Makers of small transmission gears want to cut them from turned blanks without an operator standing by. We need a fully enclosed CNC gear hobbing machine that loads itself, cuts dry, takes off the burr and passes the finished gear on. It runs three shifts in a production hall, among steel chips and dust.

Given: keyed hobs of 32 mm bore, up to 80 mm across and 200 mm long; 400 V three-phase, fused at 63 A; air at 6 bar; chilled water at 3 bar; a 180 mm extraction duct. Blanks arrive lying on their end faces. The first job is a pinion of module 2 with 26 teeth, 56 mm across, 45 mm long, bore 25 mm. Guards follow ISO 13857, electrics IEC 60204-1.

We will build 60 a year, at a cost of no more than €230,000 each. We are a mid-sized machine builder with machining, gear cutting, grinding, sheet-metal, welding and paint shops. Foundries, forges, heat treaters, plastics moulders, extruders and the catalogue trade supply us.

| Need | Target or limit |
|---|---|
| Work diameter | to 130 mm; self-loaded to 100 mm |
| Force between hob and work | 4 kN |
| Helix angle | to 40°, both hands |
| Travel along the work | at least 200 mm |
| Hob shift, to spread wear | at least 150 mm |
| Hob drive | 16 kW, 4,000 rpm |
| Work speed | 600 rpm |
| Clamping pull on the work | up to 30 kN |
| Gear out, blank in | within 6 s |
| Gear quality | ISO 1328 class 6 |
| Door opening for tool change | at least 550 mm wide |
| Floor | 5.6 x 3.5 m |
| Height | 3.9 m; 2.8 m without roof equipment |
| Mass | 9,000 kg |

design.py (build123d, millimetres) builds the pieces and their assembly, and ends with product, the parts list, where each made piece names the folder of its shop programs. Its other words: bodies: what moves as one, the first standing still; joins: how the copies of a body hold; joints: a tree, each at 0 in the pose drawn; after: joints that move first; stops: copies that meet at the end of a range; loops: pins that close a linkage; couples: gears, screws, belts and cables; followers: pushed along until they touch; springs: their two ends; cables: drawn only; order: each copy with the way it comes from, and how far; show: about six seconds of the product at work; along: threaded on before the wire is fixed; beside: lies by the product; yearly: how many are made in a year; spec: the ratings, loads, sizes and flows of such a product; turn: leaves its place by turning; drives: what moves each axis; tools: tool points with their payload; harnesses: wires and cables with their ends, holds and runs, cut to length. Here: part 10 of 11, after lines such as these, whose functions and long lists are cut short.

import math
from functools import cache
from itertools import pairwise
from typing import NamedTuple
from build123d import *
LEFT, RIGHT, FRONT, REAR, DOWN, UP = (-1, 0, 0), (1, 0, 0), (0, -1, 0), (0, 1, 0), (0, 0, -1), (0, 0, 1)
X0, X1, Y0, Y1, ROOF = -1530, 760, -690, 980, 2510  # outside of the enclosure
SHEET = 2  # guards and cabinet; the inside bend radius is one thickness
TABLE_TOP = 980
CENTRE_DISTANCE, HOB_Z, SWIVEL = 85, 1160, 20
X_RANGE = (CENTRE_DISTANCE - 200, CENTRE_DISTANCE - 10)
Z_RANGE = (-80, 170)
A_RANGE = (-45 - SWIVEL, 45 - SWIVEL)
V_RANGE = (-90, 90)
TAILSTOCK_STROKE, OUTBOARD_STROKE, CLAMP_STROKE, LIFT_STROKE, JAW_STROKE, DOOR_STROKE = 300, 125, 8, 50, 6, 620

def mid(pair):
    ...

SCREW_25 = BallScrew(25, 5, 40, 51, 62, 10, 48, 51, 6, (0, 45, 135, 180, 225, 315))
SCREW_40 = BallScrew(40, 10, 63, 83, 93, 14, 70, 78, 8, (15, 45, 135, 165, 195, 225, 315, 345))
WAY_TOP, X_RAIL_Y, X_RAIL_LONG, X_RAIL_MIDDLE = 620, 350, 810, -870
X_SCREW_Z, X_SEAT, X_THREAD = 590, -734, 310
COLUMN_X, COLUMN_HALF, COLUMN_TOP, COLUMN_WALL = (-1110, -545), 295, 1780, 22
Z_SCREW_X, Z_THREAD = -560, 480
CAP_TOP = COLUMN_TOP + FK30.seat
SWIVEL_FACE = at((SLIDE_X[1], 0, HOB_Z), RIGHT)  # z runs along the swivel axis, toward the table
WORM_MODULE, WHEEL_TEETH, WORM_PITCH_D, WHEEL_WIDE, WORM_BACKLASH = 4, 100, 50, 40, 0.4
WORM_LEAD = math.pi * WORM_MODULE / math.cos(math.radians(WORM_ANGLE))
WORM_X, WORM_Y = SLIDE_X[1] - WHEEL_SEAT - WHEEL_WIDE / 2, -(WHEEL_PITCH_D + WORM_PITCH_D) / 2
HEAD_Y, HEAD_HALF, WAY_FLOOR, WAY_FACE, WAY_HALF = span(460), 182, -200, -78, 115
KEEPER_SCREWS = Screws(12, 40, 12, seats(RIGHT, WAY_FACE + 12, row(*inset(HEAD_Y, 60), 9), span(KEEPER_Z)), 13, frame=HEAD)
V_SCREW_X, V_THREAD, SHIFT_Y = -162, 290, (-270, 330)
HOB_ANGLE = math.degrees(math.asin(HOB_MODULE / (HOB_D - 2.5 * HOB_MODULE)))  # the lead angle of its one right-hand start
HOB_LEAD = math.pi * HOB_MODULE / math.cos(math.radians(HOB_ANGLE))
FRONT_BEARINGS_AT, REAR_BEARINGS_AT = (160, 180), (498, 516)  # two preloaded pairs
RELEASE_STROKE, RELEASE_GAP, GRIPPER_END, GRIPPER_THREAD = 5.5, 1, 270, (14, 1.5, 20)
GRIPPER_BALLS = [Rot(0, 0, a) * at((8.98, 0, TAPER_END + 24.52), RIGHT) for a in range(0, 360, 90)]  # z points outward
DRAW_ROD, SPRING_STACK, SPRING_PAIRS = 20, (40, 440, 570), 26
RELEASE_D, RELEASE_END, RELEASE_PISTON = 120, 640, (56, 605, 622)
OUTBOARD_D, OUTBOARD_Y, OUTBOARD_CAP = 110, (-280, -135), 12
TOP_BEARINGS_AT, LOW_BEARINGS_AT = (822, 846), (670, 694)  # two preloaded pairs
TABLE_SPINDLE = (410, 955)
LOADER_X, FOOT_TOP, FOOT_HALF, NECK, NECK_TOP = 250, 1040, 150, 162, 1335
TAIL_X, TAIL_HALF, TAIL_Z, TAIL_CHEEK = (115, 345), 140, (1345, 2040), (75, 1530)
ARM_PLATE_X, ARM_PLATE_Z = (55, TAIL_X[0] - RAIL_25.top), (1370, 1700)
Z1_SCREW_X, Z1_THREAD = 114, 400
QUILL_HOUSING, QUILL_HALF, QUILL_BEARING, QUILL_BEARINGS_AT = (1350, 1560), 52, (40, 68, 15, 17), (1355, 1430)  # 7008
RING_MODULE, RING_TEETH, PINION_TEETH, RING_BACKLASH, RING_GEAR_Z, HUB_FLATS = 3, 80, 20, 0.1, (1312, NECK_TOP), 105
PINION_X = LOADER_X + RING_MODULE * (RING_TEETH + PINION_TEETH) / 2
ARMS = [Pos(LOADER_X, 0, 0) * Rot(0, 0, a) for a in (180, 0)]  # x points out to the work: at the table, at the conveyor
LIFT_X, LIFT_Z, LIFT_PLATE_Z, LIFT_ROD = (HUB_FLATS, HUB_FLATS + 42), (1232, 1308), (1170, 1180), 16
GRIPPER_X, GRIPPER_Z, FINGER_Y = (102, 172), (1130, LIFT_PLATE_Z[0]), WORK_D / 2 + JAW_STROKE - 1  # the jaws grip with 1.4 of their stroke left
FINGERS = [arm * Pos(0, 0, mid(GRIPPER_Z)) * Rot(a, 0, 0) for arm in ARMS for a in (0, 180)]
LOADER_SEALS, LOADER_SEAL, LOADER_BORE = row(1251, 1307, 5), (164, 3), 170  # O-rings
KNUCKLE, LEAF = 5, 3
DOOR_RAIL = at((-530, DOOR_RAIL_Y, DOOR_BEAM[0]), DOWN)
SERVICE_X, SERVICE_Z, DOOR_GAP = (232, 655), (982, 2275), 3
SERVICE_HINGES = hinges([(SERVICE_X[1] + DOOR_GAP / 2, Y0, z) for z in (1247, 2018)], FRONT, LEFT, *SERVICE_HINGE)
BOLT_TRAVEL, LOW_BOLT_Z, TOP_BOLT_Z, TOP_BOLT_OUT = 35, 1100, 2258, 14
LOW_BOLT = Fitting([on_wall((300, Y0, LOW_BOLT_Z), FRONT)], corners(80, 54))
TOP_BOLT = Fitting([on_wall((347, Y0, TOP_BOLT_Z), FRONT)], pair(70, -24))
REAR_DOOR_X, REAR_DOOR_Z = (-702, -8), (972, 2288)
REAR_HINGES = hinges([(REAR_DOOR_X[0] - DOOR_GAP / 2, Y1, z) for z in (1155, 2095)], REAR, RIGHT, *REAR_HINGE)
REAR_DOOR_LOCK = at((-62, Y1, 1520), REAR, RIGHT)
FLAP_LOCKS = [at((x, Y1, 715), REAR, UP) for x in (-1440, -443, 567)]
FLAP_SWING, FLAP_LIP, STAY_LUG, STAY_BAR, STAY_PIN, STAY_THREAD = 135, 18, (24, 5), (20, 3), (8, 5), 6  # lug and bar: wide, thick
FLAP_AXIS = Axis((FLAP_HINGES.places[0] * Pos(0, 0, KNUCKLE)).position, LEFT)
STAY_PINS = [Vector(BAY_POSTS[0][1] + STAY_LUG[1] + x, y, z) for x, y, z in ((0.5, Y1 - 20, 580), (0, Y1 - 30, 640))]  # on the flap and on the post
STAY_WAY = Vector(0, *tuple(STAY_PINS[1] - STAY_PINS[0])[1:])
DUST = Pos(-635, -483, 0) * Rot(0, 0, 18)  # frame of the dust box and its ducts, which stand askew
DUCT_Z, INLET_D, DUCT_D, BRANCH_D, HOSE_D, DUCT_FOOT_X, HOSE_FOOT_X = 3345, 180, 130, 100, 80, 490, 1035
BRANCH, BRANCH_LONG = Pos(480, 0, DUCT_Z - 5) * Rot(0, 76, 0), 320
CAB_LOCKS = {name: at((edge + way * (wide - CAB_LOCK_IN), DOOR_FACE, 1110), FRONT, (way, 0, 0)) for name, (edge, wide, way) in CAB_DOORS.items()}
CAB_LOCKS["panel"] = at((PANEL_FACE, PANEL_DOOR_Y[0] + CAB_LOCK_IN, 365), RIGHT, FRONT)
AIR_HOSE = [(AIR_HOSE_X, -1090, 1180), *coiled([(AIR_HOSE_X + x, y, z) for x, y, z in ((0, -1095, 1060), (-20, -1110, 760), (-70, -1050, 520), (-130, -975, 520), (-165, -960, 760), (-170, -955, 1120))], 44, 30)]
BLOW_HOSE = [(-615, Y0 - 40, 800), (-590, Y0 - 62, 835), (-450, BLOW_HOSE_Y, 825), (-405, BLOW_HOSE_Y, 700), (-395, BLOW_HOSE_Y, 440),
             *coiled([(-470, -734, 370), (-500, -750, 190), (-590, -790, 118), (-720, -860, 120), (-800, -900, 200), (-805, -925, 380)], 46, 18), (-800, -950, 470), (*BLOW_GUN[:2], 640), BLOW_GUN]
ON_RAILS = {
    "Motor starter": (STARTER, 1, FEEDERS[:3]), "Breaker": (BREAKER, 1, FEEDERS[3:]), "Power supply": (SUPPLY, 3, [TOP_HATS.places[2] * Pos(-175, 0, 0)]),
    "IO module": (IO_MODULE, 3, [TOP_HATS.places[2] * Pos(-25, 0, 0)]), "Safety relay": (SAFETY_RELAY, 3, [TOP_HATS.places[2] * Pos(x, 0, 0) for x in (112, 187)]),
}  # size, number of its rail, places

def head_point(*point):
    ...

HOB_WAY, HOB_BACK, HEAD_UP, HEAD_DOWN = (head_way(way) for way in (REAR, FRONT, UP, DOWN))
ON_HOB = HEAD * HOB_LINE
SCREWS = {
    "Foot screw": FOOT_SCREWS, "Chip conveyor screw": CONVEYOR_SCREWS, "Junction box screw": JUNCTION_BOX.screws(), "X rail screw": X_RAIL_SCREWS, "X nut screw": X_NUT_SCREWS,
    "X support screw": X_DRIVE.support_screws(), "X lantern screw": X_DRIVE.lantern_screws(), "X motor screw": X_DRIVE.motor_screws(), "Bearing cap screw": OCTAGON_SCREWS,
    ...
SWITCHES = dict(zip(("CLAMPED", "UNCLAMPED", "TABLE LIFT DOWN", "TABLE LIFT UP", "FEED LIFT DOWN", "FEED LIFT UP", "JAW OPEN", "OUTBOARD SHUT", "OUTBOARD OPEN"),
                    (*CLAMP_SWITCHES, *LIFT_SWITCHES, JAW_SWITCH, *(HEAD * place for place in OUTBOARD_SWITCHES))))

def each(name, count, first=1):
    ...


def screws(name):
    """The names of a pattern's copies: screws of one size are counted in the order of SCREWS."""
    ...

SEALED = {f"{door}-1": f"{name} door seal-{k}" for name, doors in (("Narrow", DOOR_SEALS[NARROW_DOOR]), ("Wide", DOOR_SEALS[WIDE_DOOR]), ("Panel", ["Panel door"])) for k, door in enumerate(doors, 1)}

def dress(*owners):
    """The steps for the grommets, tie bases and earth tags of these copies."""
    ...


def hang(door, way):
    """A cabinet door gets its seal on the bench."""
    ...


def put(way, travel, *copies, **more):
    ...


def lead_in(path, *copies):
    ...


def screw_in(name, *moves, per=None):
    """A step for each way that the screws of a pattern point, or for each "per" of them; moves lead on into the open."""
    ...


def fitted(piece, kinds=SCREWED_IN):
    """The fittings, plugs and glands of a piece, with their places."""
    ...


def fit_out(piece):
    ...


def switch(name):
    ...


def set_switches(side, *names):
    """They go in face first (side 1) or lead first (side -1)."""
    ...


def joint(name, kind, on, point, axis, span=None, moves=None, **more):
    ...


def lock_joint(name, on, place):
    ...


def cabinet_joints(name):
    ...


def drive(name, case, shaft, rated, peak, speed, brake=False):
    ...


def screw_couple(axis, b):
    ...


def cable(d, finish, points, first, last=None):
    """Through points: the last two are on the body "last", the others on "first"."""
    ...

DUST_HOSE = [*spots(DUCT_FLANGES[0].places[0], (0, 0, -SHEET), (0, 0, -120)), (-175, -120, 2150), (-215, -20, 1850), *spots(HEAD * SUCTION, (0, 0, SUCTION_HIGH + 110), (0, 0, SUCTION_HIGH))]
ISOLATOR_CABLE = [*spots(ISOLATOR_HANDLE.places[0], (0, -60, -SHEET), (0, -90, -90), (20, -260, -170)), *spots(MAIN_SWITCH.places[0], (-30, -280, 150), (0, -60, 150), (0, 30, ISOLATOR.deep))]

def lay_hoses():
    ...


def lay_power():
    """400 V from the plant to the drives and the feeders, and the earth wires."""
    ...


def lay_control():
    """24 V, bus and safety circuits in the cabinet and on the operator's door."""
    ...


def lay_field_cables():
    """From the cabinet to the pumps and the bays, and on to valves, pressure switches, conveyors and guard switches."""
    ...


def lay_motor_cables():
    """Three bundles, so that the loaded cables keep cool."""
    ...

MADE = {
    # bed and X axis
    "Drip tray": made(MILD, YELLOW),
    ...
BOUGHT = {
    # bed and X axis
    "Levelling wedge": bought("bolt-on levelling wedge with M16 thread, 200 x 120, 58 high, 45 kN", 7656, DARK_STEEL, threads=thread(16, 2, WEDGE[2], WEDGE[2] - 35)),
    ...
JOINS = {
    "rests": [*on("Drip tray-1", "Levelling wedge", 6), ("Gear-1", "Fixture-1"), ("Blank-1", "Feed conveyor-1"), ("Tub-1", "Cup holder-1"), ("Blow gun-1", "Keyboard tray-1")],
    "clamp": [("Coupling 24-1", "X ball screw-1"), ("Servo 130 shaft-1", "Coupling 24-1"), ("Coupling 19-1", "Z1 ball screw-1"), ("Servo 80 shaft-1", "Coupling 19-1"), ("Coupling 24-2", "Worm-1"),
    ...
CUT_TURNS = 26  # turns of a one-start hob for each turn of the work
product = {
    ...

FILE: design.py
    "pieces": {**{name: {"folder": name.lower().replace(" ", "_"), **piece} for name, piece in MADE.items()}, **BOUGHT, **{p.piece(): {"bought": p.name()} for p in SCREWS.values()}},
    "bodies": {
        "base": ["Bed-1"],  # also the deburring arm and the air nozzle, which are set and clamped by hand, and the isolator's handle
        "column": [*each("X carriage", 4), "X nut bracket-1", "X ball nut-1", *screws("X nut screw"), "Column-1", *screws("Column screw"), *screws("X bracket screw"), "End buffer-3", "Way cover-1",
            *screws("Way cover screw"), *each("Z rail", 2), *screws("Z rail screw"), "Column guard-1", *screws("Column guard screw"), "Column cap-1", "Stop post-1", "End buffer-4",
            *screws("Column cap screw"), "Support FK30-3", *screws("Z support screw"), "Lantern 180-1", *screws("Z lantern screw"), "Servo 180 case-1", *screws("Z motor screw"),
            *fitted("Column")],
        "x screw": ["X ball screw-1", "Support FK30 ring-1", "Lock nut M30-1", "Coupling 24-1", "Servo 130 shaft-1"],
        "table": ["Table spindle-1", *each("Table bearing inner ring", 2), "Table spacer-1", *each("Low table bearing inner ring", 2), "Table lock nut-1", "Table motor rotor-1", "Clamp cylinder-1",
            *screws("Clamp cylinder screw"), "Table-1", *screws("Table screw"), "Fixture-1", *screws("Fixture screw"), "Gear-1", "Table encoder drum-1"],
        "work clamp": ["Clamp piston-1", "Drawbar-1"],
        "loader": [*each("Loader bearing outer ring", 2), "Loader ring-1", *each("Lift cylinder", 2), *screws("Lift screw")],
        "lift 1": ["Lift plate-1", "Gripper-1", *screws("Gripper screw")[0:4]],
        "lift 2": ["Lift plate-2", "Gripper-2", *screws("Gripper screw")[4:8]],
        "jaw 1": ["Finger-1", "Jaw-1", *screws("Jaw screw")[0:2]],
        "jaw 2": ["Finger-2", "Jaw-2", *screws("Jaw screw")[2:4]],
        "jaw 3": ["Finger-3", "Jaw-3", *screws("Jaw screw")[4:6]],
        "jaw 4": ["Finger-4", "Jaw-4", *screws("Jaw screw")[6:8]],
        "loader pinion": ["Loader motor shaft-1", "Loader pinion-1", "Set screw-1"],
        "tailstock": [*each("Z1 carriage", 4), "Tailstock arm-1", *each("Centre bearing outer ring", 2), *screws("Tailstock arm screw"), "Z1 ball nut-1", *screws("Z1 nut screw"), "Tailstock cover-1",
            *screws("Tailstock cover screw"), "Centre sleeve-1", "Centre cap-1", *screws("Centre cap screw")],
        "live centre": ["Live centre-1", "Centre spindle-1", *each("Centre bearing inner ring", 2), "Centre spacer-1", "Centre lock nut-1"],
        "z1 screw": ["Z1 ball screw-1", "Support FK20 ring-1", "Lock nut M20-1", "Coupling 19-1", "Servo 80 shaft-1"],
        "axial slide": [*each("Z carriage", 4), "Axial slide-1", "Worm bush-1", "Clamp ring-1", *screws("Clamp ring screw"), "Support FK30-2", *screws("A support screw"), "Lantern 130-2",
            *screws("A lantern screw"), "Servo 130 case-2", *screws("A motor screw"), *screws("Axial slide screw"), "Slide cover-1", *screws("Slide cover screw"), "Z ball nut-1",
            *screws("Z nut screw"), "Swivel seal-1", *each("Swivel clamp", 4), *each("Clamp bolt", 4), *fitted("Axial slide")],
        "swivel head": ["Swivel plate-1", "Worm wheel-1", *screws("Worm wheel screw"), "Swivel head-1", *screws("Swivel head screw"), "Stop buffer-3", *each("Keeper", 2), *screws("Keeper screw"),
            "Head end plate-1", "Stop buffer-4", *screws("Head end plate screw"), "Support FK20-2", *screws("V support screw"), "Lantern 80-2", *screws("V lantern screw"), "Servo 80 case-2",
            *screws("V motor screw"), "Manifold-1", *screws("Manifold screw"), "Blast pipe-1", "Head cover-1", *screws("Head cover screw"), "Head plate-1", "Buffer block-1",
            *screws("Buffer block screw"), "Suction nozzle-1", *screws("Suction nozzle screw"), *fitted("Manifold"), *fitted("Swivel head")],
        "worm": ["Worm-1", "Support FK30 ring-2", "Lock nut M30-2", "Coupling 24-2", "Servo 130 shaft-2"],
        "z screw": ["Z ball screw-1", "Support FK30 ring-3", "Lock nut M30-3", "Coupling 35-1", "Servo 180 shaft-1"],
        "shift slide": ["Shift slide-1", *each("Hob bearing outer ring", 2), "Nose cap-1", *screws("Nose cap screw"), "Hob motor stator-1", "Rear cap-1", *screws("Rear cap screw"),
            *each("Rear hob bearing outer ring", 2), "Release unit-1", *screws("Release unit screw"), "Outboard cylinder-1", "V ball nut-1", *screws("V nut screw"), *each("Hob jacket seal", 2), "Gib-1",
            *each("Gib washer", 2), *screws("Gib screw"), *each("Way wiper", 2), *screws("Wiper screw"), *fitted("Shift slide"), *fitted("Rear cap"),
            "Switch bracket-1", *screws("Switch bracket screw"), switch("OUTBOARD SHUT"), switch("OUTBOARD OPEN")],
        "hob spindle": ["Hob spindle-1", *each("Hob bearing inner ring", 2), "Hob bearing nut-1", "Hob motor rotor-1", *each("Rear hob bearing inner ring", 2), "Rear bearing nut-1", "Hob arbor-1", "Hob key-1", "Hob-1",
            "Hob spacer-1", "Lock nut M30-4", "Spring stack-1", "Pull stud-1", *each("Drive key", 2), *screws("Drive key screw"), "Hob encoder wheel-1"],
        "draw rod": ["Draw rod-1", "Tool gripper-1", *each("Gripper ball", 4), "Lock nut M20-3"],
        "tool release": ["Release piston-1"],
        "outboard bearing": ["Outboard rod-1", "Outboard housing-1", "Outboard plate-1", *screws("Outboard rod screw"), "Needle bearing-1", "Outboard cap-1", *screws("Outboard cap screw"), "Outboard seal-1",
            *fitted("Outboard cap")],
        "v screw": ["V ball screw-1", "Support FK20 ring-2", "Lock nut M20-2", "Coupling 19-2", "Servo 80 shaft-2"],
        "rear door": ["Rear door-1", "Rear pane-1", *each("Rear door hinge flap", 2), *screws("Rear door flap screw"), "Rear lock-4", "Panel nut-1", "Rear door seal-1", "Rear hinge strip-2", "Bow handle-1", *screws("Bow handle screw"),
            "Rear tongue-1", *screws("Rear tongue screw"), "Lubrication chart-1"],
        "rear lock": ["Rear lock cam-4"],
        "rear flap": ["Rear flap-1", *each("Rear lock", 3), *each("Panel nut", 3, 2), *each("Rear flap hinge flap", 2), *screws("Rear flap flap screw"),
            *each("Clinch nut", 4), "Stay lug-1", "Stay pin-1"],
        "flap stay": ["Flap stay-1"],
        "flap lock 1": ["Rear lock cam-1"],
        "flap lock 2": ["Rear lock cam-2"],
        "flap lock 3": ["Rear lock cam-3"],
        "sliding door": ["Sliding door-1", "Front pane-1", *each("Door carriage", 2), *screws("Door carriage screw"), "Door handle-1", *each("Handle post", 2), *screws("Door handle screw"), "Door tongue-1", *screws("Door tongue screw")],
        "service door": [*each("Panel lock", 2, 4), "Service door-1", "Service door seal-1", "Service hinge strip-2", *each("Service door hinge flap", 2), *screws("Service door flap screw"), *each("Panel nut", 2, 9), "Low bolt guide-1",
            *screws("Low bolt screw"), "Top bolt guide-1", *screws("Top bolt screw"), "Striker-1", *screws("Striker screw")],
        "low bolt": ["Low bolt-1"],
        "top bolt": ["Top bolt-1"],
        "isolator door": ["Isolator door-1", SEALED["Isolator door-1"], *each("Cabinet hinge eye", 3), "Cabinet lock-1", "Panel nut-11", "Door grip-1", *screws("Door grip screw")],
        "power door": ["Power door-1", SEALED["Power door-1"], *each("Cabinet hinge eye", 3, 4), "Cabinet lock-2", "Panel nut-12", "Pocket-1", *screws("Pocket screw")],
        "cooler door": ["Cooler door-1", SEALED["Cooler door-1"], "Tie base-1", "Earth tag-1",
            *each("Cabinet hinge eye", 3, 7), "Cabinet lock-3", "Panel nut-13", "Cooler-1", "Upper grille-1", "Middle grille-1", "Lower grille-1", "Cooler display-1",
            *screws("Cooler screw"), *each("Clinch nut", 4, 5)],
        "left control door": ["Left control door-1", SEALED["Left control door-1"], *each("Cabinet hinge eye", 3, 10), "Cabinet lock-4", "Panel nut-14"],
        "right control door": ["Right control door-1", SEALED["Right control door-1"], *each("Cabinet hinge eye", 3, 13), "Cabinet lock-5", "Panel nut-15", "Sheet holder-1", *screws("Sheet holder screw"), "Cup holder-1", *screws("Cup holder screw"),
            "Tub-1"],
        "panel door": ["Panel door-1", SEALED["Panel door-1"], "Tie base-2", "Earth tag-2",
            *each("Cabinet hinge eye", 3, 16), "Cabinet lock-6", "Panel nut-16", "Operator panel-1", "Operator keys-1", "Display-1", *screws("Operator panel screw"), "Machine panel-1",
            "Machine keys-1", *screws("Machine panel screw"), "Button panel-1", "Button keys-1", *screws("Button panel screw"), "Stop collar-1", "Stop button-1", "Panel nut-17", "Counter-1",
            *screws("Counter screw"), "Keyboard tray-1", *screws("Keyboard tray screw"), "Keyboard-1", "Blow gun-1"],
        "isolator lock": ["Cabinet lock cam-1"],
        "power lock": ["Cabinet lock cam-2"],
        "cooler lock": ["Cabinet lock cam-3"],
        "left control lock": ["Cabinet lock cam-4"],
        "right control lock": ["Cabinet lock cam-5"],
        "panel lock": ["Cabinet lock cam-6"],
    },
    "joins": [[a, b, kind] for kind, pairs in JOINS.items() for a, b in pairs],
    "joints": [
        # "after" on X, Z and A clears the way to the ends of their ranges; in the cut they move with the tailstock down
        joint("x axis", "slide", "base", (X_RAIL_MIDDLE, 0, WAY_TOP), RIGHT, X_RANGE, "column", after={"z1 axis": TAILSTOCK_STROKE, "z axis": 110}),
        joint("x screw", "hinge", "base", (X_SEAT, 0, X_SCREW_Z), RIGHT),
        joint("z axis", "slide", "column", (COLUMN_X[1], 0, HOB_Z), UP, Z_RANGE, "axial slide", after={"z1 axis": TAILSTOCK_STROKE}),
        joint("z screw", "hinge", "column", (Z_SCREW_X, 0, CAP_TOP), UP),
        joint("a axis", "hinge", "axial slide", SWIVEL_FACE.position, RIGHT, A_RANGE, "swivel head", after={"z axis": 50}),
        joint("worm", "hinge", "axial slide", (WORM_X, WORM_Y, HOB_Z), UP),
        joint("v axis", "slide", "swivel head", head_point(V_SCREW_X, 0, 0), HOB_WAY, V_RANGE, "shift slide"),
        joint("v screw", "hinge", "swivel head", head_point(V_SCREW_X, HEAD_Y[1], 0), HOB_WAY),
        joint("b axis", "hinge", "shift slide", head_point(0, FRONT_BEARINGS_AT[1], 0), HOB_WAY, moves="hob spindle"),
        joint("draw rod", "slide", "hob spindle", head_point(0, GRIPPER_END, 0), HOB_BACK, (0, RELEASE_STROKE)),
        joint("tool release", "slide", "shift slide", head_point(0, RELEASE_PISTON[1], 0), HOB_BACK, (0, RELEASE_STROKE + RELEASE_GAP)),
        joint("outboard bearing", "slide", "shift slide", head_point(WAY_FACE, mid(OUTBOARD_Y), 0), HOB_BACK, (0, OUTBOARD_STROKE)),
        joint("c axis", "hinge", "base", (0, 0, TOP_BEARINGS_AT[1]), UP, moves="table"),
        joint("work clamp", "slide", "table", (0, 0, TABLE_SPINDLE[0]), UP, (0, CLAMP_STROKE)),
        joint("z1 axis", "slide", "base", (TAIL_X[0], 0, mid(ARM_PLATE_Z)), UP, (0, TAILSTOCK_STROKE), "tailstock"),
        joint("z1 screw", "hinge", "base", (Z1_SCREW_X, 0, TAIL_Z[1]), UP),
        joint("live centre", "hinge", "tailstock", (0, 0, QUILL_BEARINGS_AT[0]), UP),
        # Work over 115 across is loaded by hand, with the loader parked at 90.
        joint("loader", "hinge", "base", (LOADER_X, 0, RING_GEAR_Z[0]), UP, (0, 180), after={"z1 axis": 150, "x axis": -60, "lift 1": LIFT_STROKE, "lift 2": LIFT_STROKE}),
        joint("loader pinion", "hinge", "base", (PINION_X, 0, RING_GEAR_Z[0]), UP),
        *[joint(f"lift {k + 1}", "slide", "loader", (arm * Pos(mid(LIFT_X), 0, LIFT_Z[0])).position, UP, (0, LIFT_STROKE)) for k, arm in enumerate(ARMS)],
        *[joint(f"jaw {k + 1}", "slide", f"lift {k // 2 + 1}", (f * Pos(GRIPPER_X[1], FINGER_Y / 2, 0)).position, -f.y_axis.direction, (0, JAW_STROKE)) for k, f in enumerate(FINGERS)],
        joint("sliding door", "slide", "base", DOOR_RAIL.position, LEFT, (0, DOOR_STROKE)),
        joint("service door", "hinge", "base", (SERVICE_HINGES.places[0] * Pos(0, 0, KNUCKLE)).position, UP, (0, 168), after={"low bolt": BOLT_TRAVEL, "top bolt": BOLT_TRAVEL}),
        joint("low bolt", "slide", "service door", LOW_BOLT.places[0].position, RIGHT, (0, BOLT_TRAVEL)),
        joint("top bolt", "slide", "service door", (TOP_BOLT.places[0] * Pos(0, 0, TOP_BOLT_OUT)).position, RIGHT, (0, BOLT_TRAVEL)),
        joint("rear door", "hinge", "base", (REAR_HINGES.places[0] * Pos(0, 0, KNUCKLE)).position, UP, (0, 168), after={"rear lock": 90}),
        lock_joint("rear lock", "rear door", REAR_DOOR_LOCK),
        joint("rear flap", "hinge", "base", FLAP_AXIS.position, FLAP_AXIS.direction, (0, FLAP_SWING), after={f"flap lock {k}": 90 for k in (1, 2, 3)}, holds_by="hand"),
        joint("flap stay", "hinge", "rear flap", STAY_PINS[0], RIGHT),
        *[lock_joint(f"flap lock {k + 1}", "rear flap", place) for k, place in enumerate(FLAP_LOCKS)],
        *[j for name in CAB_LOCKS for j in cabinet_joints(name)],
    ],
    "loops": [{"between": ["flap stay", "base"], "type": "slot", "at": list(STAY_PINS[1]), "axis": list(RIGHT), "along": list(STAY_WAY.normalized())}],
    "followers": [{"joint": "draw rod", "between": ["Draw rod-1", "Release piston-1"], "toward": -1}],

    "springs": [{"copy": "Spring stack-1", "from": ["hob spindle", list(head_point(0, SPRING_STACK[1], 0))], "to": ["draw rod", list(head_point(0, SPRING_STACK[2], 0))]}],
    "stops": [
        {"joint": "draw rod", "at": 0, "between": ["Gripper ball-1", "Pull stud-1"]},
        {"joint": "draw rod", "at": RELEASE_STROKE, "between": ["Tool gripper-1", "Pull stud-1"]},
        *[{"joint": "v axis", "at": end, "between": ["Shift slide-1", f"Stop buffer-{k + 3}"]} for k, end in enumerate(V_RANGE)],
        {"joint": "z1 axis", "at": TAILSTOCK_STROKE, "between": ["Tailstock arm-1", "Stop buffer-2"]},
        {"joint": "sliding door", "at": 0, "between": ["Sliding door-1", "Middle post-1"]},
        {"joint": "sliding door", "at": DOOR_STROKE, "between": ["Sliding door-1", "Door buffer-1"]},
        {"joint": "rear flap", "at": FLAP_SWING, "between": ["Flap stay-1", "Stay pin-2"]},
        *[{"joint": f"{k.lower()} bolt", "at": end, "between": [f"{k} bolt-1", f"{k} bolt guide-1"]} for k in ("Low", "Top") for end in (0, BOLT_TRAVEL)],
    ],
    "couples": [
        screw_couple("X", SCREW_40), screw_couple("Z", SCREW_40), screw_couple("V", SCREW_25), screw_couple("Z1", SCREW_25),
        {"follows": "worm", "drive": "a axis", "ratio": WHEEL_TEETH, "between": ["Worm-1", "Worm wheel-1"]},
        {"follows": "loader pinion", "drive": "loader", "ratio": -RING_TEETH / PINION_TEETH, "between": ["Loader pinion-1", "Loader ring-1"]},
    ],
    "drives": [
        drive("x axis", "Servo 130 case-1", "Servo 130 shaft-1", 8090, 24300, 125, True),  # 14.3 N m on a lead of 10, at 0.9
        drive("z axis", "Servo 180 case-1", "Servo 180 shaft-1", 15800, 47500, 125, True),  # 28 N m
        drive("a axis", "Servo 130 case-2", "Servo 130 shaft-2", 640, 1930, 30, True),  # 14.3 N m through the worm, at 0.45
        drive("v axis", "Servo 80 case-2", "Servo 80 shaft-2", 2700, 8100, 85, True),  # 2.39 N m on a lead of 5
        drive("b axis", "Hob motor stator-1", "Hob motor rotor-1", 120, 180, 27000),
        drive("c axis", "Table motor stator-1", "Table motor rotor-1", 250, 450, 4800),
        drive("z1 axis", "Servo 80 case-1", "Servo 80 shaft-1", 2700, 8100, 165, True),
        drive("outboard bearing", "Outboard cylinder-1", "Outboard rod-1", 3400, 5600, 50),  # bore 32 at 70 bar
        drive("tool release", "Release unit-1", "Release piston-1", 17000, 17000, 20),  # bore 56 at 70 bar
        drive("work clamp", "Clamp cylinder-1", "Clamp piston-1", 39000, 39000, 20),  # bore 90 at 70 bar
        drive("loader", "Loader motor case-1", "Loader motor shaft-1", 170, 490, 180, True),  # 2.39 N m x 20 x 4, at 0.9
        *[drive(f"lift {k}", f"Lift cylinder-{k}", f"Lift plate-{k}", 410, 480, 200) for k in (1, 2)],  # bore 32 at 6 bar
        *[drive(f"jaw {k + 1}", f"Gripper-{k // 2 + 1}", f"Finger-{k + 1}", 300, 330, 100) for k in range(4)],
    ],
    "tools": [{"on": "Table-1", "at": [0, 0, TABLE_TOP], "payload_kg": 1800}, {"on": "Hob arbor-1", "at": list(head_point(0, 0, 0)), "payload_kg": 10}, {"on": "Jaw-1", "at": [0, 0, mid(GRIPPER_Z)], "payload_kg": 5}],
    "beside": ["Platform pan-1", "Platform grating-1", "Step tread-1", "Step grating-1", *each("Step leg", 4), "Step tab-1", "Floor anchor-3"],
    # Mains cable: 400 V, 3 phases, 45 A from the plant to the main switch (63 A). Contactor wires, Filter wires, Infeed wires: 36 A through line contactor and filter to the infeed.
    # Busbar wires to five feeders: starter 1, power pack 4.7 A and starter 2, lube pump 0.3 A (Pump cables); starter 3, chip conveyor 0.4 A (Bed cables, Chip conveyor cable);
    #   breaker 1, power supply 1.7 A (Supply cable); breaker 2, cooler and its fans 3 A (Cooler cable).
    # Drive link: 600 V, 40 A from the infeed to drives 1 to 8: loader, Z1, V 3 A each and hob 40 A (Head cables); X 12 A and table 30 A (Bed cables); A 12 A and Z 17 A (Column cables).
    #   Each drive releases its motor's brake and reads its encoder. Resistor cable: the infeed brakes on the resistor when the mains fail.
    # 24 V, 40 A from the power supply: CNC 4 A (Control supply); drives and brakes 12 A; I/O module and safety relays 6 A (Relay supply); panels 3 A (Panel cables); field modules 10 A (Field cables).
    # I/O module: coils of the starters and the tower (Cabinet control wires), shut-off valves in the rack and the guard locks' magnets (Field cables).
    # Field module 2: six oil valves (Valve leads), two switches each of the work clamp (Table hoses) and the outboard bearing (Head hoses).
    # Field module 1: valve terminal and five pressure switches (Air bay leads); through terminal box 2, the feed conveyor and its sensor (Feed box lead), the work light, 0.5 A (Roof lines),
    #   and the five switches of lifts and jaws (Loader box lead, and a lead named after each).
    # Safety relay 1: the stop button (Panel cables) drops the line contactor. Safety relay 2: both guard locks and the bolt switch, in series, take away the infeed's enable.
    # Earth bar: mains, filter and drives, both terminal strips, the two doors that carry equipment, and the bed with the frame that is bolted to it.
    "cables": [
        cable(HOSE_D, "#3a3436 plastic", DUST_HOSE, "base", "swivel head"),  # a concertina hose, which stretches
        cable(10, "black plastic", ISOLATOR_CABLE, "base"),  # a Bowden cable
        cable(10, "#2456c8 plastic", AIR_HOSE, "base"),  # two recoil hoses, bought ready coiled
        cable(9, "#1c2c58 plastic", BLOW_HOSE, "base", "panel door"),
    ],
    "harnesses": [*lay_hoses(), *(cables | {"after": "Resistor-1"} for cables in lay_motor_cables()), *lay_power(), *lay_control(), *lay_field_cables()],
    "order": [
        # bed and X axis
        {"put": ["Drip tray-1"]},
        put(UP, 100, *each("Levelling wedge", 6)),
        put(UP, 200, "Bed-1"),
        lead_in([(0, 0, 72), (0, -150, 0)], *screws("Foot screw")[:3]),
        lead_in([(0, 0, 72), (0, 150, 0)], *screws("Foot screw")[3:]),
        put(RIGHT, 1200, "Chip conveyor-1"),
        *screw_in("Chip conveyor screw"),
        put(REAR, 100, "Junction box-1"),
        *screw_in("Junction box screw"),
        *screw_in("Earth screw"),
        *fit_out("Bed"),
        put(UP, 60, *each("X rail", 2)),
        *screw_in("X rail screw"),
        put(LEFT, 720, "X carriage-2", "X carriage-4"),
        put(LEFT, 340, "X carriage-1", "X carriage-3"),
        {"group": "x screw", "steps": [
            {"put": ["X nut bracket-1"]},
            put(LEFT, 180, "X ball screw-1", "X ball nut-1"),
            *screw_in("X nut screw"),
        ]},
        lead_in([(118, 0, 0), (0, 0, 200)], "@x screw"),
        put(RIGHT, 20, "End buffer-1"),
        put(LEFT, 20, "End buffer-2"),
        put(LEFT, 125, "Support FK30-1", "Support FK30 ring-1"),
        put(LEFT, 60, "Lock nut M30-1"),
        *screw_in("X support screw"),
        put(LEFT, 40, "Coupling 24-1"),
        put(LEFT, 150, "Lantern 130-1"),
        *screw_in("X lantern screw", (-170, 0, 0)),
        put(LEFT, 90, "Servo 130 case-1", "Servo 130 shaft-1"),
        *screw_in("X motor screw"),
        # table
        {"group": "table", "steps": [
            {"put": ["Table housing-1"]},
            *fit_out("Table housing"),
            {"group": "table head", "steps": [
                {"put": ["Table cone-1"]},
                *fit_out("Table cone"),
                {"group": "table spindle", "steps": [
                    {"put": ["Table spindle-1"]},
                    put(DOWN, 470, "Table bearing outer ring-2", "Table bearing inner ring-2"),
                    put(DOWN, 450, "Table bearing outer ring-1", "Table bearing inner ring-1"),
                ]},
                put(UP, 480, "@table spindle"),
                put(UP, 100, "Bearing cap-1"),
                *screw_in("Bearing cap screw"),
                put(DOWN, 420, "Table spacer-1"),
                put(DOWN, 320, "Low table bearing outer ring-2", "Low table bearing inner ring-2"),
                put(DOWN, 300, "Low table bearing outer ring-1", "Low table bearing inner ring-1"),
                put(DOWN, 280, "Table lock nut-1"),
            ]},
            put(UP, 340, "@table head"),
            *screw_in("Table cone screw"),
            put(DOWN, 230, "Table motor rotor-1"),
            {"group": "table stator", "steps": [
                {"put": ["Table motor stator-1"]},
                put(DOWN, 20, "Table jacket seal-1"),
                put(UP, 20, "Table jacket seal-2"),
            ]},
            put(DOWN, 230, "@table stator"),
            put(DOWN, 70, "Stator ring-1"),
            *screw_in("Stator ring screw"),
            *fit_out("Stator ring"),
            put(DOWN, 40, "Table encoder drum-1"),
            put(DOWN, 40, "Table encoder head-1"),
            *screw_in("Encoder screw"),
            put(DOWN, 60, "Clamp cylinder-1", "Clamp piston-1"),
            *screw_in("Clamp cylinder screw"),
            put(DOWN, 30, "Torque stay-1"),
            put(DOWN, 80, "Rotary union-1"),
            *screw_in("Stay screw"),
            *set_switches(1, "CLAMPED", "UNCLAMPED"),
            put(UP, 40, "Table-1"),
            *screw_in("Table screw"),
        ]},
        put(UP, 420, "@table"),
        *screw_in("Table housing screw"),
        put(UP, 30, "Fixture-1"),
        *screw_in("Fixture screw"),
        put(UP, 780, "Drawbar-1"),
        put(RIGHT, 50, "Deburring bracket-1"),
        *screw_in("Deburring bracket screw"),
        put(UP, 60, "Deburring post-1"),
        put(UP, 130, "Deburring arm-1"),
        put(FRONT, 30, "Clamp lever-1"),
        put(UP, 30, "Disc holder-1"),
        *screw_in("Disc holder screw"),
        *set_switches(-1, "JAW OPEN"),
        put(UP, 30, "Deburring disc-1"),
        *screw_in("Deburring disc screw"),
        put(UP, 50, "Gear-1"),
        # loader and tailstock
        put(UP, 600, "Column foot-1"),
        *screw_in("Column foot screw"),
        *fit_out("Column foot"),
        put(UP, 320, "Chip sheet-1"),
        *screw_in("Chip sheet screw"),
        *set_switches(-1, *(name for name in SWITCHES if "LIFT" in name)),
        put(UP, 120, "Loader bearing outer ring-1", "Loader bearing inner ring-1"),
        {"group": "rotary joint", "steps": [
            {"put": ["Loader spacer-1"]},
            *[put(UP, 90, seal) for seal in each("Loader seal", len(LOADER_SEALS))],
        ]},
        put(UP, 120, "@rotary joint"),
        put(UP, 120, "Loader ring-1"),
        put(UP, 30, "Loader bearing outer ring-2", "Loader bearing inner ring-2"),
        put(LEFT, 40, "Lift cylinder-1", "Lift plate-1"),
        put(RIGHT, 40, "Lift cylinder-2", "Lift plate-2"),
        *screw_in("Lift screw"),
        put(REAR, 120, "Gripper-1", "Finger-1", "Finger-2"),
        put(REAR, 120, "Gripper-2", "Finger-3", "Finger-4"),
        *screw_in("Gripper screw"),
        put(FRONT, 40, "Jaw-1", "Jaw-4"),
        put(REAR, 40, "Jaw-2", "Jaw-3"),
        *screw_in("Jaw screw"),
        put(UP, 100, "Tailstock column-1"),
        *screw_in("Tailstock column screw"),
        {"group": "loader motor", "steps": [
            {"put": ["Loader motor case-1", "Loader motor shaft-1"]},
            put(DOWN, 40, "Loader pinion-1"),
            put(FRONT, 20, "Set screw-1"),
        ]},
        put(UP, 70, "@loader motor"),
        *screw_in("Loader motor screw"),
        put(LEFT, 60, *each("Z1 rail", 2)),
        *screw_in("Z1 rail screw"),
        put(UP, 680, "Z1 carriage-1", "Z1 carriage-3"),
        put(UP, 460, "Z1 carriage-2", "Z1 carriage-4"),
        put(UP, 450, "Stop buffer-1"),
        {"group": "tailstock arm", "steps": [
            {"put": ["Tailstock arm-1"]},
            {"group": "live centre", "steps": [
                {"put": ["Centre spindle-1"]},
                put(UP, 120, "Centre bearing outer ring-1", "Centre bearing inner ring-1"),
                put(UP, 110, "Centre spacer-1", "Centre sleeve-1"),
                put(UP, 50, "Centre bearing outer ring-2", "Centre bearing inner ring-2"),
                put(UP, 30, "Centre lock nut-1"),
            ]},
            put(DOWN, 130, "@live centre"),
            put(DOWN, 30, "Centre cap-1"),
            *screw_in("Centre cap screw"),
            put(DOWN, 50, "Live centre-1"),
        ]},
        put(LEFT, 200, "@tailstock arm"),
        *screw_in("Tailstock arm screw"),
        put(UP, 430, "Z1 ball screw-1", "Z1 ball nut-1"),
        *screw_in("Z1 nut screw"),
        {"group": "tailstock cap", "steps": [
            {"put": ["Tailstock cap-1"]},
            put(DOWN, 20, "Stop buffer-2"),
        ]},
        put(UP, 150, "@tailstock cap"),
        *screw_in("Tailstock cap screw"),
        put(UP, 100, "Support FK20-1", "Support FK20 ring-1"),
        *screw_in("Z1 support screw"),
        put(UP, 60, "Lock nut M20-1"),
        put(UP, 40, "Coupling 19-1"),
        put(UP, 110, "Lantern 80-1"),
        *screw_in("Z1 lantern screw", (0, 0, 120)),
        put(UP, 90, "Servo 80 case-1", "Servo 80 shaft-1"),
        *screw_in("Z1 motor screw"),
        put(LEFT, 250, "Tailstock cover-1"),
        *screw_in("Tailstock cover screw"),
        put(FRONT, 30, "Tailstock panel-1"),
        *screw_in("Tailstock panel screw"),
        put(FRONT, 20, "Tailstock plate-1"),
        # column
        put(UP, 200, "Column-1"),
        *screw_in("Column screw"),
        *screw_in("X bracket screw"),
        put(UP, 530, "End buffer-3"),
        *fit_out("Column"),
        put(UP, 60, "Way cover-1"),
        *screw_in("Way cover screw"),
        put(UP, 160, "Way hood-1"),
        *screw_in("Way hood screw"),
        put(RIGHT, 60, *each("Z rail", 2)),
        *screw_in("Z rail screw"),
        put(UP, 830, "Z carriage-1", "Z carriage-3"),
        put(UP, 410, "Z carriage-2", "Z carriage-4"),
        put(FRONT, 250, "Column guard-1"),
        *screw_in("Column guard screw"),
        # Z and A axes
        {"group": "axial slide", "steps": [
            {"put": ["Axial slide-1"]},
            put(UP, 480, "Worm bush-1"),
            *fit_out("Axial slide"),
            {"group": "swivel plate", "steps": [
                {"put": ["Swivel plate-1"]},
                put(LEFT, 90, "Worm wheel-1"),
                *screw_in("Worm wheel screw"),
            ]},
            put(RIGHT, 130, "@swivel plate"),
            {"group": "clamp ring", "steps": [
                {"put": ["Clamp ring-1"]},
                put(RIGHT, 20, "Swivel seal-1"),
            ]},
            put(RIGHT, 60, "@clamp ring"),
            *screw_in("Clamp ring screw"),
            put(LEFT, 80, *each("Swivel clamp", 4)),
            put(RIGHT, 130, *each("Clamp bolt", 4)),
            put(UP, 490, "Worm-1", lead=WORM_LEAD, at=[WORM_X, WORM_Y, HOB_Z]),
            put(UP, 125, "Support FK30-2", "Support FK30 ring-2"),
            *screw_in("A support screw"),
            put(UP, 60, "Lock nut M30-2"),
            put(UP, 40, "Coupling 24-2"),
            put(UP, 150, "Lantern 130-2"),
            *screw_in("A lantern screw", (0, 0, 170)),
            put(UP, 90, "Servo 130 case-2", "Servo 130 shaft-2"),
            *screw_in("A motor screw"),
        ]},
        put(UP, 900, "@axial slide"),
        *screw_in("Axial slide screw", (30, 0, 0), (0, 0, 1400)),
        put(RIGHT, 60, "Slide cover-1"),
        *screw_in("Slide cover screw"),
        put(UP, 520, "Z ball screw-1", "Z ball nut-1"),
        *screw_in("Z nut screw"),
        {"group": "column cap", "steps": [
            {"put": ["Column cap-1"]},
            put(DOWN, 20, "Stop post-1"),
            put(DOWN, 20, "End buffer-4"),
        ]},
        put(UP, 290, "@column cap"),
        *screw_in("Column cap screw"),
        put(UP, 125, "Support FK30-3", "Support FK30 ring-3"),
        put(UP, 60, "Lock nut M30-3"),
        *screw_in("Z support screw"),
        put(UP, 40, "Coupling 35-1"),
        put(UP, 150, "Lantern 180-1"),
        *screw_in("Z lantern screw", (0, 0, 190)),
        put(UP, 90, "Servo 180 case-1", "Servo 180 shaft-1"),
        *screw_in("Z motor screw"),
        # hob head
        {"group": "swivel head", "steps": [
            {"put": ["Swivel head-1"]},
            put(RIGHT, 140, "Buffer block-1"),
            *screw_in("Buffer block screw", (100, 0, 0)),
            lead_in([Vector(HOB_WAY) * 20, (140, 0, 0)], "Stop buffer-3"),
        ]},
        put(HOB_BACK, 950, "@swivel head"),
        *screw_in("Swivel head screw", (130, 0, 0)),
        {"group": "shift slide", "steps": [
            {"put": ["Shift slide-1"]},
            *fit_out("Shift slide"),
            put(HEAD_UP, 30, "Gib-1"),
            put(HOB_BACK, 20, "Gib washer-1", "Way wiper-1"),
            put(HOB_WAY, 20, "Gib washer-2", "Way wiper-2"),
            *screw_in("Gib screw"),
            *screw_in("Wiper screw"),
            {"group": "hob spindle", "steps": [
                {"put": ["Hob spindle-1"]},
                put(HOB_WAY, 430, "Hob bearing outer ring-1", "Hob bearing inner ring-1"),
                put(HOB_WAY, 410, "Hob bearing outer ring-2", "Hob bearing inner ring-2"),
                put(HOB_WAY, 390, "Hob bearing nut-1"),
            ]},
            put(HOB_BACK, 440, "@hob spindle"),
            put(HOB_BACK, 50, "Nose cap-1"),
            *screw_in("Nose cap screw"),
            put(HOB_BACK, 30, *each("Drive key", 2)),
            *screw_in("Drive key screw"),
            put(HOB_WAY, 340, "Hob motor rotor-1"),
            {"group": "hob stator", "steps": [
                {"put": ["Hob motor stator-1"]},
                put(HOB_BACK, 20, "Hob jacket seal-1"),
                put(HOB_WAY, 20, "Hob jacket seal-2"),
            ]},
            put(HOB_WAY, 340, "@hob stator"),
            put(HOB_WAY, 90, "Rear cap-1"),
            *screw_in("Rear cap screw"),
            *fit_out("Rear cap"),
            put(HOB_WAY, 100, "Rear hob bearing outer ring-1", "Rear hob bearing inner ring-1"),
            put(HOB_WAY, 80, "Rear hob bearing outer ring-2", "Rear hob bearing inner ring-2"),
            put(HOB_WAY, 60, "Rear bearing nut-1"),
            put(HOB_WAY, 40, "Hob encoder wheel-1"),
            {"group": "arbor", "steps": [
                {"put": ["Hob arbor-1"]},
                put(HEAD_DOWN, 20, "Hob key-1"),
                put(HOB_BACK, 290, "Hob-1"),
                put(HOB_BACK, 90, "Hob spacer-1"),
                put(HOB_BACK, 80, "Lock nut M30-4"),
                put(HOB_WAY, 40, "Pull stud-1"),
                put(HOB_WAY, 40, "Tool gripper-1"),
                *[put((ON_HOB * place).z_axis.direction, 15, ball) for ball, place in zip(each("Gripper ball", 4), GRIPPER_BALLS)],
                put(HOB_WAY, 40, "Draw rod-1"),
            ]},
            put(HOB_BACK, 520, "@arbor"),
            put(HOB_WAY, 160, "Spring stack-1"),
            put(HOB_WAY, 30, "Lock nut M20-3"),
            put(HOB_WAY, 60, "Release unit-1", "Release piston-1"),
            *screw_in("Release unit screw"),
            put(HOB_BACK, 210, "Outboard cylinder-1", "Outboard rod-1"),
            {"group": "outboard housing", "steps": [
                {"put": ["Outboard housing-1"]},
                put(HOB_WAY, 20, "Outboard seal-1"),
            ]},
            put(HOB_BACK, 200, "@outboard housing"),
            put(HOB_BACK, 40, "Outboard plate-1"),
            *screw_in("Outboard rod screw"),
            put(HOB_BACK, 150, "Needle bearing-1"),
            put(HOB_BACK, 120, "Outboard cap-1"),
            *screw_in("Outboard cap screw"),
            *fit_out("Outboard cap"),
            put(HOB_BACK, 130, "Switch bracket-1"),
            *screw_in("Switch bracket screw", Vector(HEAD_UP) * 80),
            *set_switches(1, "OUTBOARD SHUT", "OUTBOARD OPEN"),
        ]},
        put(HOB_WAY, 800, "@shift slide"),
        put(HOB_WAY, 950, *each("Keeper", 2)),
        *[lead_in([(KEEPER_SCREWS.length + KEEPER_SCREWS.sink, 0, 0), Vector(HEAD_UP) * aside, Vector(HOB_WAY) * 950], *screws("Keeper screw")[k::2]) for k, aside in enumerate((-1, 50))],
        put(HOB_WAY, 320, "V ball screw-1", "V ball nut-1"),
        *screw_in("V nut screw"),
        {"group": "end plate", "steps": [
            {"put": ["Head end plate-1"]},
            put(HOB_BACK, 20, "Stop buffer-4"),
        ]},
        put(HOB_WAY, 110, "@end plate"),
        *screw_in("Head end plate screw"),
        put(HOB_WAY, 100, "Support FK20-2", "Support FK20 ring-2"),
        *screw_in("V support screw"),
        put(HOB_WAY, 60, "Lock nut M20-2"),
        put(HOB_WAY, 40, "Coupling 19-2"),
        put(HOB_WAY, 110, "Lantern 80-2"),
        *screw_in("V lantern screw", Vector(HOB_WAY) * 120),
        put(HOB_WAY, 90, "Servo 80 case-2", "Servo 80 shaft-2"),
        *screw_in("V motor screw"),
        put(HEAD_UP, 60, "Manifold-1"),
        *screw_in("Manifold screw"),
        lead_in([(14, 0, 0), (0, -40, 110)], "Blast pipe-1"),
        *fit_out("Manifold"),
        *fit_out("Swivel head"),
        put(HEAD_UP, 40, "Suction nozzle-1"),
        *screw_in("Suction nozzle screw"),
        put(HEAD_UP, 150, "Head cover-1"),
        *screw_in("Head cover screw"),
        put(RIGHT, 20, "Head plate-1"),
        # frame and partitions
        {"group": "frame", "steps": [
            {"put": ["Front left post-1"]},
            put(REAR, 50, "Left low rail-1"),
            put(REAR, 50, "Left top rail-1"),
            put(REAR, 50, "Rear left post-1"),
            put(RIGHT, 50, "Front sill-1"),
            put(RIGHT, 50, "Door beam-1"),
            put(RIGHT, 50, "Front top rail-1"),
            put(RIGHT, 50, "Rear sill-1"),
            put(RIGHT, 50, "Rear top rail-1"),
            put(FRONT, 80, "Middle post-1"),
            put(REAR, 80, "Oil bay post-1"),
            put(RIGHT, 30, "Stay lug-2"),
            put(REAR, 80, "Air bay post-1"),
            put(UP, 60, "Roof beam-1", *each("Hose rail", 2)),
            put(UP, 60, *each("Cable rail", 2)),
            put(RIGHT, 50, "Front right post-1"),
            put(RIGHT, 50, "Rear right post-1"),
            put(RIGHT, 60, "Right low rail-1"),
            put(RIGHT, 60, "Right top rail-1"),
        ]},
        put(UP, 2000, "@frame"),
        *screw_in("Frame screw", per=4),
        {"group": "partition", "steps": [
            {"put": ["Front partition-1"]},
            put(LEFT, 30, "Air nozzle-1"),
            *screw_in("Air nozzle screw"),
            put(LEFT, 30, "Work light-1"),
            *screw_in("Work light screw"),
            *dress("Front partition-1"),
        ]},
        lead_in([(450, 0, 0), (0, 40, 0), (0, 0, 2000)], "@partition"),
        *screw_in("Front partition screw"),
        put(REAR, 850, "Rear partition-1"),
        put(RIGHT, 400, "Feed conveyor-1"),
        *screw_in("Feed conveyor screw"),
        put(UP, 60, "Blank-1"),
        # rear
        put(REAR, 280, "Air bay-1"),
        *screw_in("Air bay screw"),
        *screw_in("Rear partition screw"),
        put(REAR, 280, "Oil bay-1"),
        *screw_in("Oil bay screw"),
        put(REAR, 260, *each("Air shelf", 2)),
        *screw_in("Air shelf screw"),
        put(REAR, 260, "Oil shelf-1"),
        *screw_in("Oil shelf screw"),
        *dress("Oil bay-1", "Air bay-1", "Right low rail-1", "Right top rail-1", "Roof beam-1", "Front sill-1"),
        put(REAR, 260, *each("Field module", 2)),
        *screw_in("Field module screw"),
        put(REAR, 260, "Valve terminal-1"),
        *screw_in("Valve terminal screw"),
        put(REAR, 260, *each("Distributor", 3)),
        *screw_in("Distributor screw"),
        put(REAR, 260, *each("Terminal box", 2)),
        *screw_in("Terminal box screw"),
        put(REAR, 260, *each("Regulator", 5)),
        *screw_in("Regulator screw"),
        put(REAR, 200, *each("Gauge", 5)),
        put(REAR, 260, *each("Valve row", 3)),
        *screw_in("Valve row screw"),
        put(REAR, 60, "Rear wall-1"),
        *screw_in("Rear wall screw"),
        put(REAR, 40, "Rear skirt-1"),
        *screw_in("Rear skirt screw"),
        {"group": "centre panel", "steps": [
            {"put": ["Centre panel-1"]},
            put(FRONT, 20, "Rear door stop-1", "Rear hinge strip-1"),
        ]},
        put(REAR, 40, "@centre panel"),
        *screw_in("Centre panel screw"),
        {"group": "rear door", "steps": [
            {"put": ["Rear door-1"]},
            put(FRONT, 40, "Rear hinge strip-2"),
            put(FRONT, 100, "Rear pane-1", "Rear door seal-1"),
            put(REAR, 40, "Rear lock-4"),
            put(FRONT, 100, "Panel nut-1"),
            put(FRONT, 40, "Rear lock cam-4"),
        ]},
        lead_in([(-20, 2.5, 0), (0, 80, 0)], "@rear door") | {"turn": {"at": [REAR_DOOR_X[1] + DOOR_GAP, Y1 - SHEET, 0], "axis": list(UP), "angle": -8}},
        put(REAR, 40, *each("Rear door hinge leaf", 2), *each("Rear door hinge flap", 2)),
        *screw_in("Rear door leaf screw"),
        *screw_in("Rear door flap screw"),
        put(REAR, 60, "Bow handle-1"),
        *screw_in("Bow handle screw"),
        put(REAR, 70, "Guard lock-1"),
        *screw_in("Rear guard lock screw"),
        put(REAR, 60, "Rear tongue-1"),
        *screw_in("Rear tongue screw"),
        put(REAR, 20, "Lubrication chart-1"),
        {"group": "rear flap", "steps": [
            {"put": ["Rear flap-1"]},
            put(FRONT, 30, "Stay lug-1", *each("Clinch nut", 4)),
        ]},
        put(REAR, 60, "@rear flap"),
        put(REAR, 40, *each("Rear lock", 3)),
        put(FRONT, 100, "Panel nut-2"),
        put(FRONT, 100, "Panel nut-3"),
        put(FRONT, 100, "Panel nut-4"),
        put(FRONT, 100, *each("Rear lock cam", 3)),
        put(REAR, 40, *each("Rear flap hinge leaf", 2), *each("Rear flap hinge flap", 2)),
        *screw_in("Rear flap leaf screw"),
        *screw_in("Rear flap flap screw"),
        *[lead_in([(30, 0, 0), (0, -100, 0), (0, 0, 2000)], *copies) for copies in (["Flap stay-1"], each("Stay pin", 2))],
        # front
        put(FRONT, 90, "Door guide-1"),
        *screw_in("Door guide screw", (0, 0, 20)),
        put(DOWN, 60, "Door rail-1"),
        *screw_in("Door rail screw"),
        {"group": "sliding door", "steps": [
            {"put": ["Sliding door-1"]},
            put(REAR, 60, "Front pane-1"),
        ]},
        lead_in([(0, 0, 10), (0, -150, 0)], "@sliding door"),
        put(LEFT, 1320, "Door carriage-2"),
        put(LEFT, 730, "Door carriage-1"),
        *screw_in("Door carriage screw", (0, 80, 0)),
        put(UP, 60, "Door buffer-1"),
        *screw_in("Door buffer screw"),
        {"group": "lower panel", "steps": [
            {"put": ["Lower panel-1"]},
            put(FRONT, 30, "Vent cover-1"),
            *screw_in("Vent cover screw"),
            put(FRONT, 30, *each("Catch", 2)),
            *screw_in("Catch screw"),
            put(FRONT, 30, *each("Panel lock", 3)),
            put(FRONT, 30, "Air outlet-1"),
            put(REAR, 100, "Panel nut-5"),
            put(REAR, 100, "Panel nut-6"),
            put(REAR, 100, "Panel nut-7"),
            put(REAR, 100, "Panel nut-8"),
        ]},
        put(FRONT, 60, "@lower panel"),
        *dress("Lower panel-1"),
        *screw_in("Lower panel screw"),
        put(FRONT, 60, "Sill cover-1"),
        *screw_in("Sill cover screw"),
        {"group": "front wall", "steps": [
            {"put": ["Front wall-1"]},
            put(REAR, 30, "Door reveal-1"),
            put(REAR, 30, "Service door stop-1", "Service hinge strip-1"),
            put(REAR, 30, "Sliding door seal-1"),
        ]},
        put(FRONT, 60, "@front wall"),
        *screw_in("Front wall screw"),
        put(FRONT, 60, *each("Handle post", 2)),
        put(FRONT, 60, "Door handle-1"),
        *screw_in("Door handle screw", (0, 60, 0)),
        put(FRONT, 40, "Door tongue-1"),
        *screw_in("Door tongue screw"),
        put(RIGHT, 60, "Guard lock-2"),
        *screw_in("Front guard lock screw"),
        put(FRONT, 20, "Front plate-1"),
        {"group": "service door", "steps": [
            {"put": ["Service door-1"]},
            put(REAR, 40, "Service hinge strip-2"),
            put(REAR, 40, "Service door seal-1"),
            put(FRONT, 30, *each("Panel lock", 2, 4)),
            put(REAR, 100, *each("Panel nut", 2, 9)),
        ]},
        put(FRONT, 60, "@service door"),
        put(FRONT, 40, *each("Service door hinge leaf", 2), *each("Service door hinge flap", 2)),
        *screw_in("Service door leaf screw"),
        *screw_in("Service door flap screw"),
        put(FRONT, 50, "Low bolt guide-1", "Low bolt-1"),
        *screw_in("Low bolt screw"),
        put(FRONT, 50, "Top bolt guide-1", "Top bolt-1"),
        *screw_in("Top bolt screw"),
        put(FRONT, 30, "Striker-1"),
        *screw_in("Striker screw"),
        put(LEFT, 30, "Bolt keeper-1"),
        *screw_in("Bolt keeper screw"),
        put(LEFT, 40, "Bolt switch-1", "Bolt switch lid-1"),
        *screw_in("Bolt switch screw"),
        put(DOWN, 30, "Switch plug-1", "Switch plug-3"),
        put(UP, 30, "Switch plug-2"),
        # sides and roof
        put(LEFT, 40, "Left wall-1"),
        *screw_in("Left wall screw"),
        put(RIGHT, 560, "Right wall-1"),
        *screw_in("Right wall screw"),
        put(UP, 40, "Roof-1"),
        *dress("Roof-1"),
        *screw_in("Roof screw"),
        put(RIGHT, 120, "Loading guard-1"),
        *screw_in("Loading guard screw"),
        put(UP, 30, "Loading lid-1"),
        put(DOWN, 30, "Loading lid-2"),
        put(LEFT, 60, "Wireway-1"),
        *dress("Wireway-1"),
        *screw_in("Wireway screw"),
        put(REAR, 30, "Wireway end-1"),
        put(UP, 30, *each("Stand foot", 2)),
        *screw_in("Stand foot screw"),
        put(UP, 40, *each("Stand leg", 2)),
        put(UP, 40, *each("Stand tie", 2)),
        put(UP, 40, *each("Stand rail", 2)),
        put(UP, 40, "Drop box-1"),
        *screw_in("Drop box screw"),
        put(DUST.x_axis.direction, 40, "Main duct-1"),
        *screw_in("Main duct screw", per=1),
        put((DUST * BRANCH).z_axis.direction, 50, "Suction hose-1"),
        *screw_in("Suction hose screw", per=1),
        put(-DUST.x_axis.direction, 40, "Outlet elbow-1"),
        lead_in([-12 * DUST.x_axis.direction, (0, 0, -60), (0, -600, 0)], *screws("Outlet elbow screw")[:1]),
        lead_in([-12 * DUST.x_axis.direction, (0, 0, 150)], *screws("Outlet elbow screw")[1:]),
        # rack and hydraulic unit
        put(LEFT, 60, "Rack-1"),
        *screw_in("Rack screw"),
        put(REAR, 340, *each("Rack shelf", 3)),
        put(REAR, 300, "Lube pump-1"),
        *screw_in("Lube pump screw"),
        put(REAR, 300, "Oil filter-1"),
        *screw_in("Oil filter screw"),
        put(REAR, 340, "Rack valve-1"),
        *screw_in("Rack valve screw"),
        {"group": "pack stand", "steps": [
            {"put": ["Pack deck-1"]},
            put(DOWN, 60, *each("Pack leg", 4)),
            put(DOWN, 20, *each("Pack foot", 4)),
        ]},
        put(UP, 100, "@pack stand"),
        put(UP, 90, *each("Floor anchor", 2)),
        put(UP, 60, "Power pack-1"),
        *screw_in("Power pack screw"),
        put(UP, 80, *each("Oil pipe", 2)),
        # cabinet
        put(UP, 60, "Control plinth-1"),
        put(UP, 60, "Power plinth-1"),
        put(UP, 280, *each("Plinth anchor", 2)),
        put(FRONT, 30, *each("Standoff", 5)),
        put(FRONT, 40, "Control plinth cover-1"),
        *screw_in("Control plinth cover screw"),
        put(FRONT, 40, "Power plinth cover-1"),
        *screw_in("Power plinth cover screw"),
        put(UP, 60, "Control shell-1"),
        put(FRONT, 60, "Control plate-1"),
        put(UP, 60, "Power shell-1"),
        put(FRONT, 60, "Power plate-1"),
        *screw_in("Baying screw"),
        put(FRONT, 100, *each("Servo drive", 8)),
        *screw_in("Servo drive screw"),
        put(FRONT, 100, *each("Infeed", 2)),
        *screw_in("Infeed screw"),
        put(FRONT, 100, "Main switch-1"),
        *screw_in("Main switch screw"),
        put(FRONT, 100, "Control unit-1"),
        *screw_in("Control unit screw"),
        put(FRONT, 100, "Line contactor-1", "Earth bar-1", *each("Top hat rail", 4), *each("Wiring duct", 4)),
        *[step for name in ("Line contactor", "Earth bar", "Top hat", "Wiring duct") for step in screw_in(f"{name} screw")],
        *[put(FRONT, 100, copy) for name, (_, _, places) in ON_RAILS.items() for copy in each(name, len(places))],
        put(FRONT, 100, *each("Terminal strip", 2)),
        lead_in([(0, 0, 20), (0, -150, 0)], "Busbar-1"),
        *dress("Power shell-1"),
        put(FRONT, 40, "Control front-1"),
        put(FRONT, 40, "Power front-1"),
        put(REAR, 40, "Services wall-1"),
        *screw_in("Services wall screw"),
        put(LEFT, 60, "Air unit-1"),
        *screw_in("Air unit screw"),
        put(LEFT, 30, "End filter-1"),
        *screw_in("End filter screw"),
        put(FRONT, 60, "Isolator handle-1"),
        *screw_in("Isolator handle screw"),
        *hang("Isolator door-1", FRONT),
        *hang("Power door-1", FRONT),
        *hang("Cooler door-1", FRONT),
        *hang("Left control door-1", FRONT),
        *hang("Right control door-1", FRONT),
        *hang("Panel door-1", RIGHT),
        put(FRONT, 40, *each("Cabinet hinge pin", 15), *each("Cabinet hinge eye", 15)),
        put(RIGHT, 40, *each("Cabinet hinge pin", 3, 16), *each("Cabinet hinge eye", 3, 16)),
        put(FRONT, 40, *each("Cabinet lock", 5)),
        put(RIGHT, 40, "Cabinet lock-6"),
        put(REAR, 100, "Panel nut-11"),
        put(REAR, 100, "Panel nut-12"),
        put(REAR, 100, "Panel nut-13"),
        put(REAR, 100, "Panel nut-14"),
        put(REAR, 100, "Panel nut-15"),
        put(LEFT, 100, "Panel nut-16"),
        put(REAR, 40, *each("Cabinet lock cam", 5)),
        put(LEFT, 40, "Cabinet lock cam-6"),
        put(FRONT, 30, "Door grip-1"),
        *screw_in("Door grip screw"),
        put(FRONT, 60, "Pocket-1"),
        *screw_in("Pocket screw"),
        put(FRONT, 60, "Cooler-1", "Upper grille-1", "Middle grille-1", "Lower grille-1", "Cooler display-1"),
        *screw_in("Cooler screw"),
        put(FRONT, 30, "Sheet holder-1"),
        *screw_in("Sheet holder screw"),
        put(FRONT, 60, "Cup holder-1"),
        *screw_in("Cup holder screw"),
        put(UP, 150, "Tub-1"),
        put(RIGHT, 60, "Operator panel-1", "Operator keys-1", "Display-1"),
        *screw_in("Operator panel screw"),
        put(RIGHT, 60, "Machine panel-1", "Machine keys-1"),
        *screw_in("Machine panel screw"),
        put(RIGHT, 60, "Button panel-1", "Button keys-1"),
        *screw_in("Button panel screw"),
        put(RIGHT, 70, "Stop collar-1", "Stop button-1"),
        put(LEFT, 100, "Panel nut-17"),
        put(RIGHT, 30, "Counter-1"),
        *screw_in("Counter screw"),
        put(RIGHT, 60, "Keyboard tray-1"),
        *screw_in("Keyboard tray screw"),
        put(RIGHT, 80, "Keyboard-1"),
        put(UP, 80, "Blow gun-1"),
        put(UP, 40, "Control roof-1"),
        {"group": "power roof", "steps": [
            {"put": ["Power roof-1"]},
            *dress("Power roof-1"),
            put(UP, 40, "Mains gland-1"),
            put(DOWN, 20, "Gland nut-1"),
        ]},
        put(UP, 40, "@power roof"),
        put(UP, 40, "Hood-1"),
        *screw_in("Hood screw"),
        put(UP, 500, "Hood back-1"),
        put(FRONT, 40, "Hood front-1"),
        put(UP, 60, "Resistor-1"),
        *screw_in("Resistor screw"),
        put(UP, 40, "Tower pole-1", "Green lamp-1", "Amber lamp-1", "Red lamp-1"),
        *screw_in("Tower screw"),
        put(UP, 40, "Wireway lid-1"),
        *screw_in("Wireway lid screw"),
        # platform and step
        put(FRONT, 100, "Platform pan-1"),
        put(FRONT, 100, "Platform grating-1"),
        {"group": "step", "steps": [
            {"put": ["Step tread-1"]},
            put(DOWN, 60, *each("Step leg", 4)),
            put(RIGHT, 20, "Step tab-1"),
            put(UP, 40, "Step grating-1"),
        ]},
        put(REAR, 100, "@step"),
        put(UP, 90, "Floor anchor-3"),
    ],
    "show": [
        {"move": {"a axis": -HOB_ANGLE - SWIVEL, "z axis": -55, "v axis": -6 * HOB_LEAD}, "seconds": 1},
        {"move": {"x axis": 21, "b axis": 90 * CUT_TURNS, "c axis": 90, "live centre": 90}, "seconds": 1, "steady": True},
        {"move": {"z axis": 20, "b axis": 360 * CUT_TURNS, "c axis": 360, "live centre": 360}, "seconds": 3, "steady": True},
        {"move": {"x axis": -20}, "seconds": 0.4},
        {"move": {"x axis": -90, "z axis": 120, "v axis": 60, "a axis": -30, "z1 axis": 250, "work clamp": CLAMP_STROKE}, "seconds": 1.2},
        {"move": {"lift 1": LIFT_STROKE, "lift 2": LIFT_STROKE}, "seconds": 0.3},
        {"move": {"loader": 180}, "seconds": 1},
        {"move": {"lift 1": 0, "lift 2": 0, "sliding door": DOOR_STROKE}, "seconds": 1},
    ],
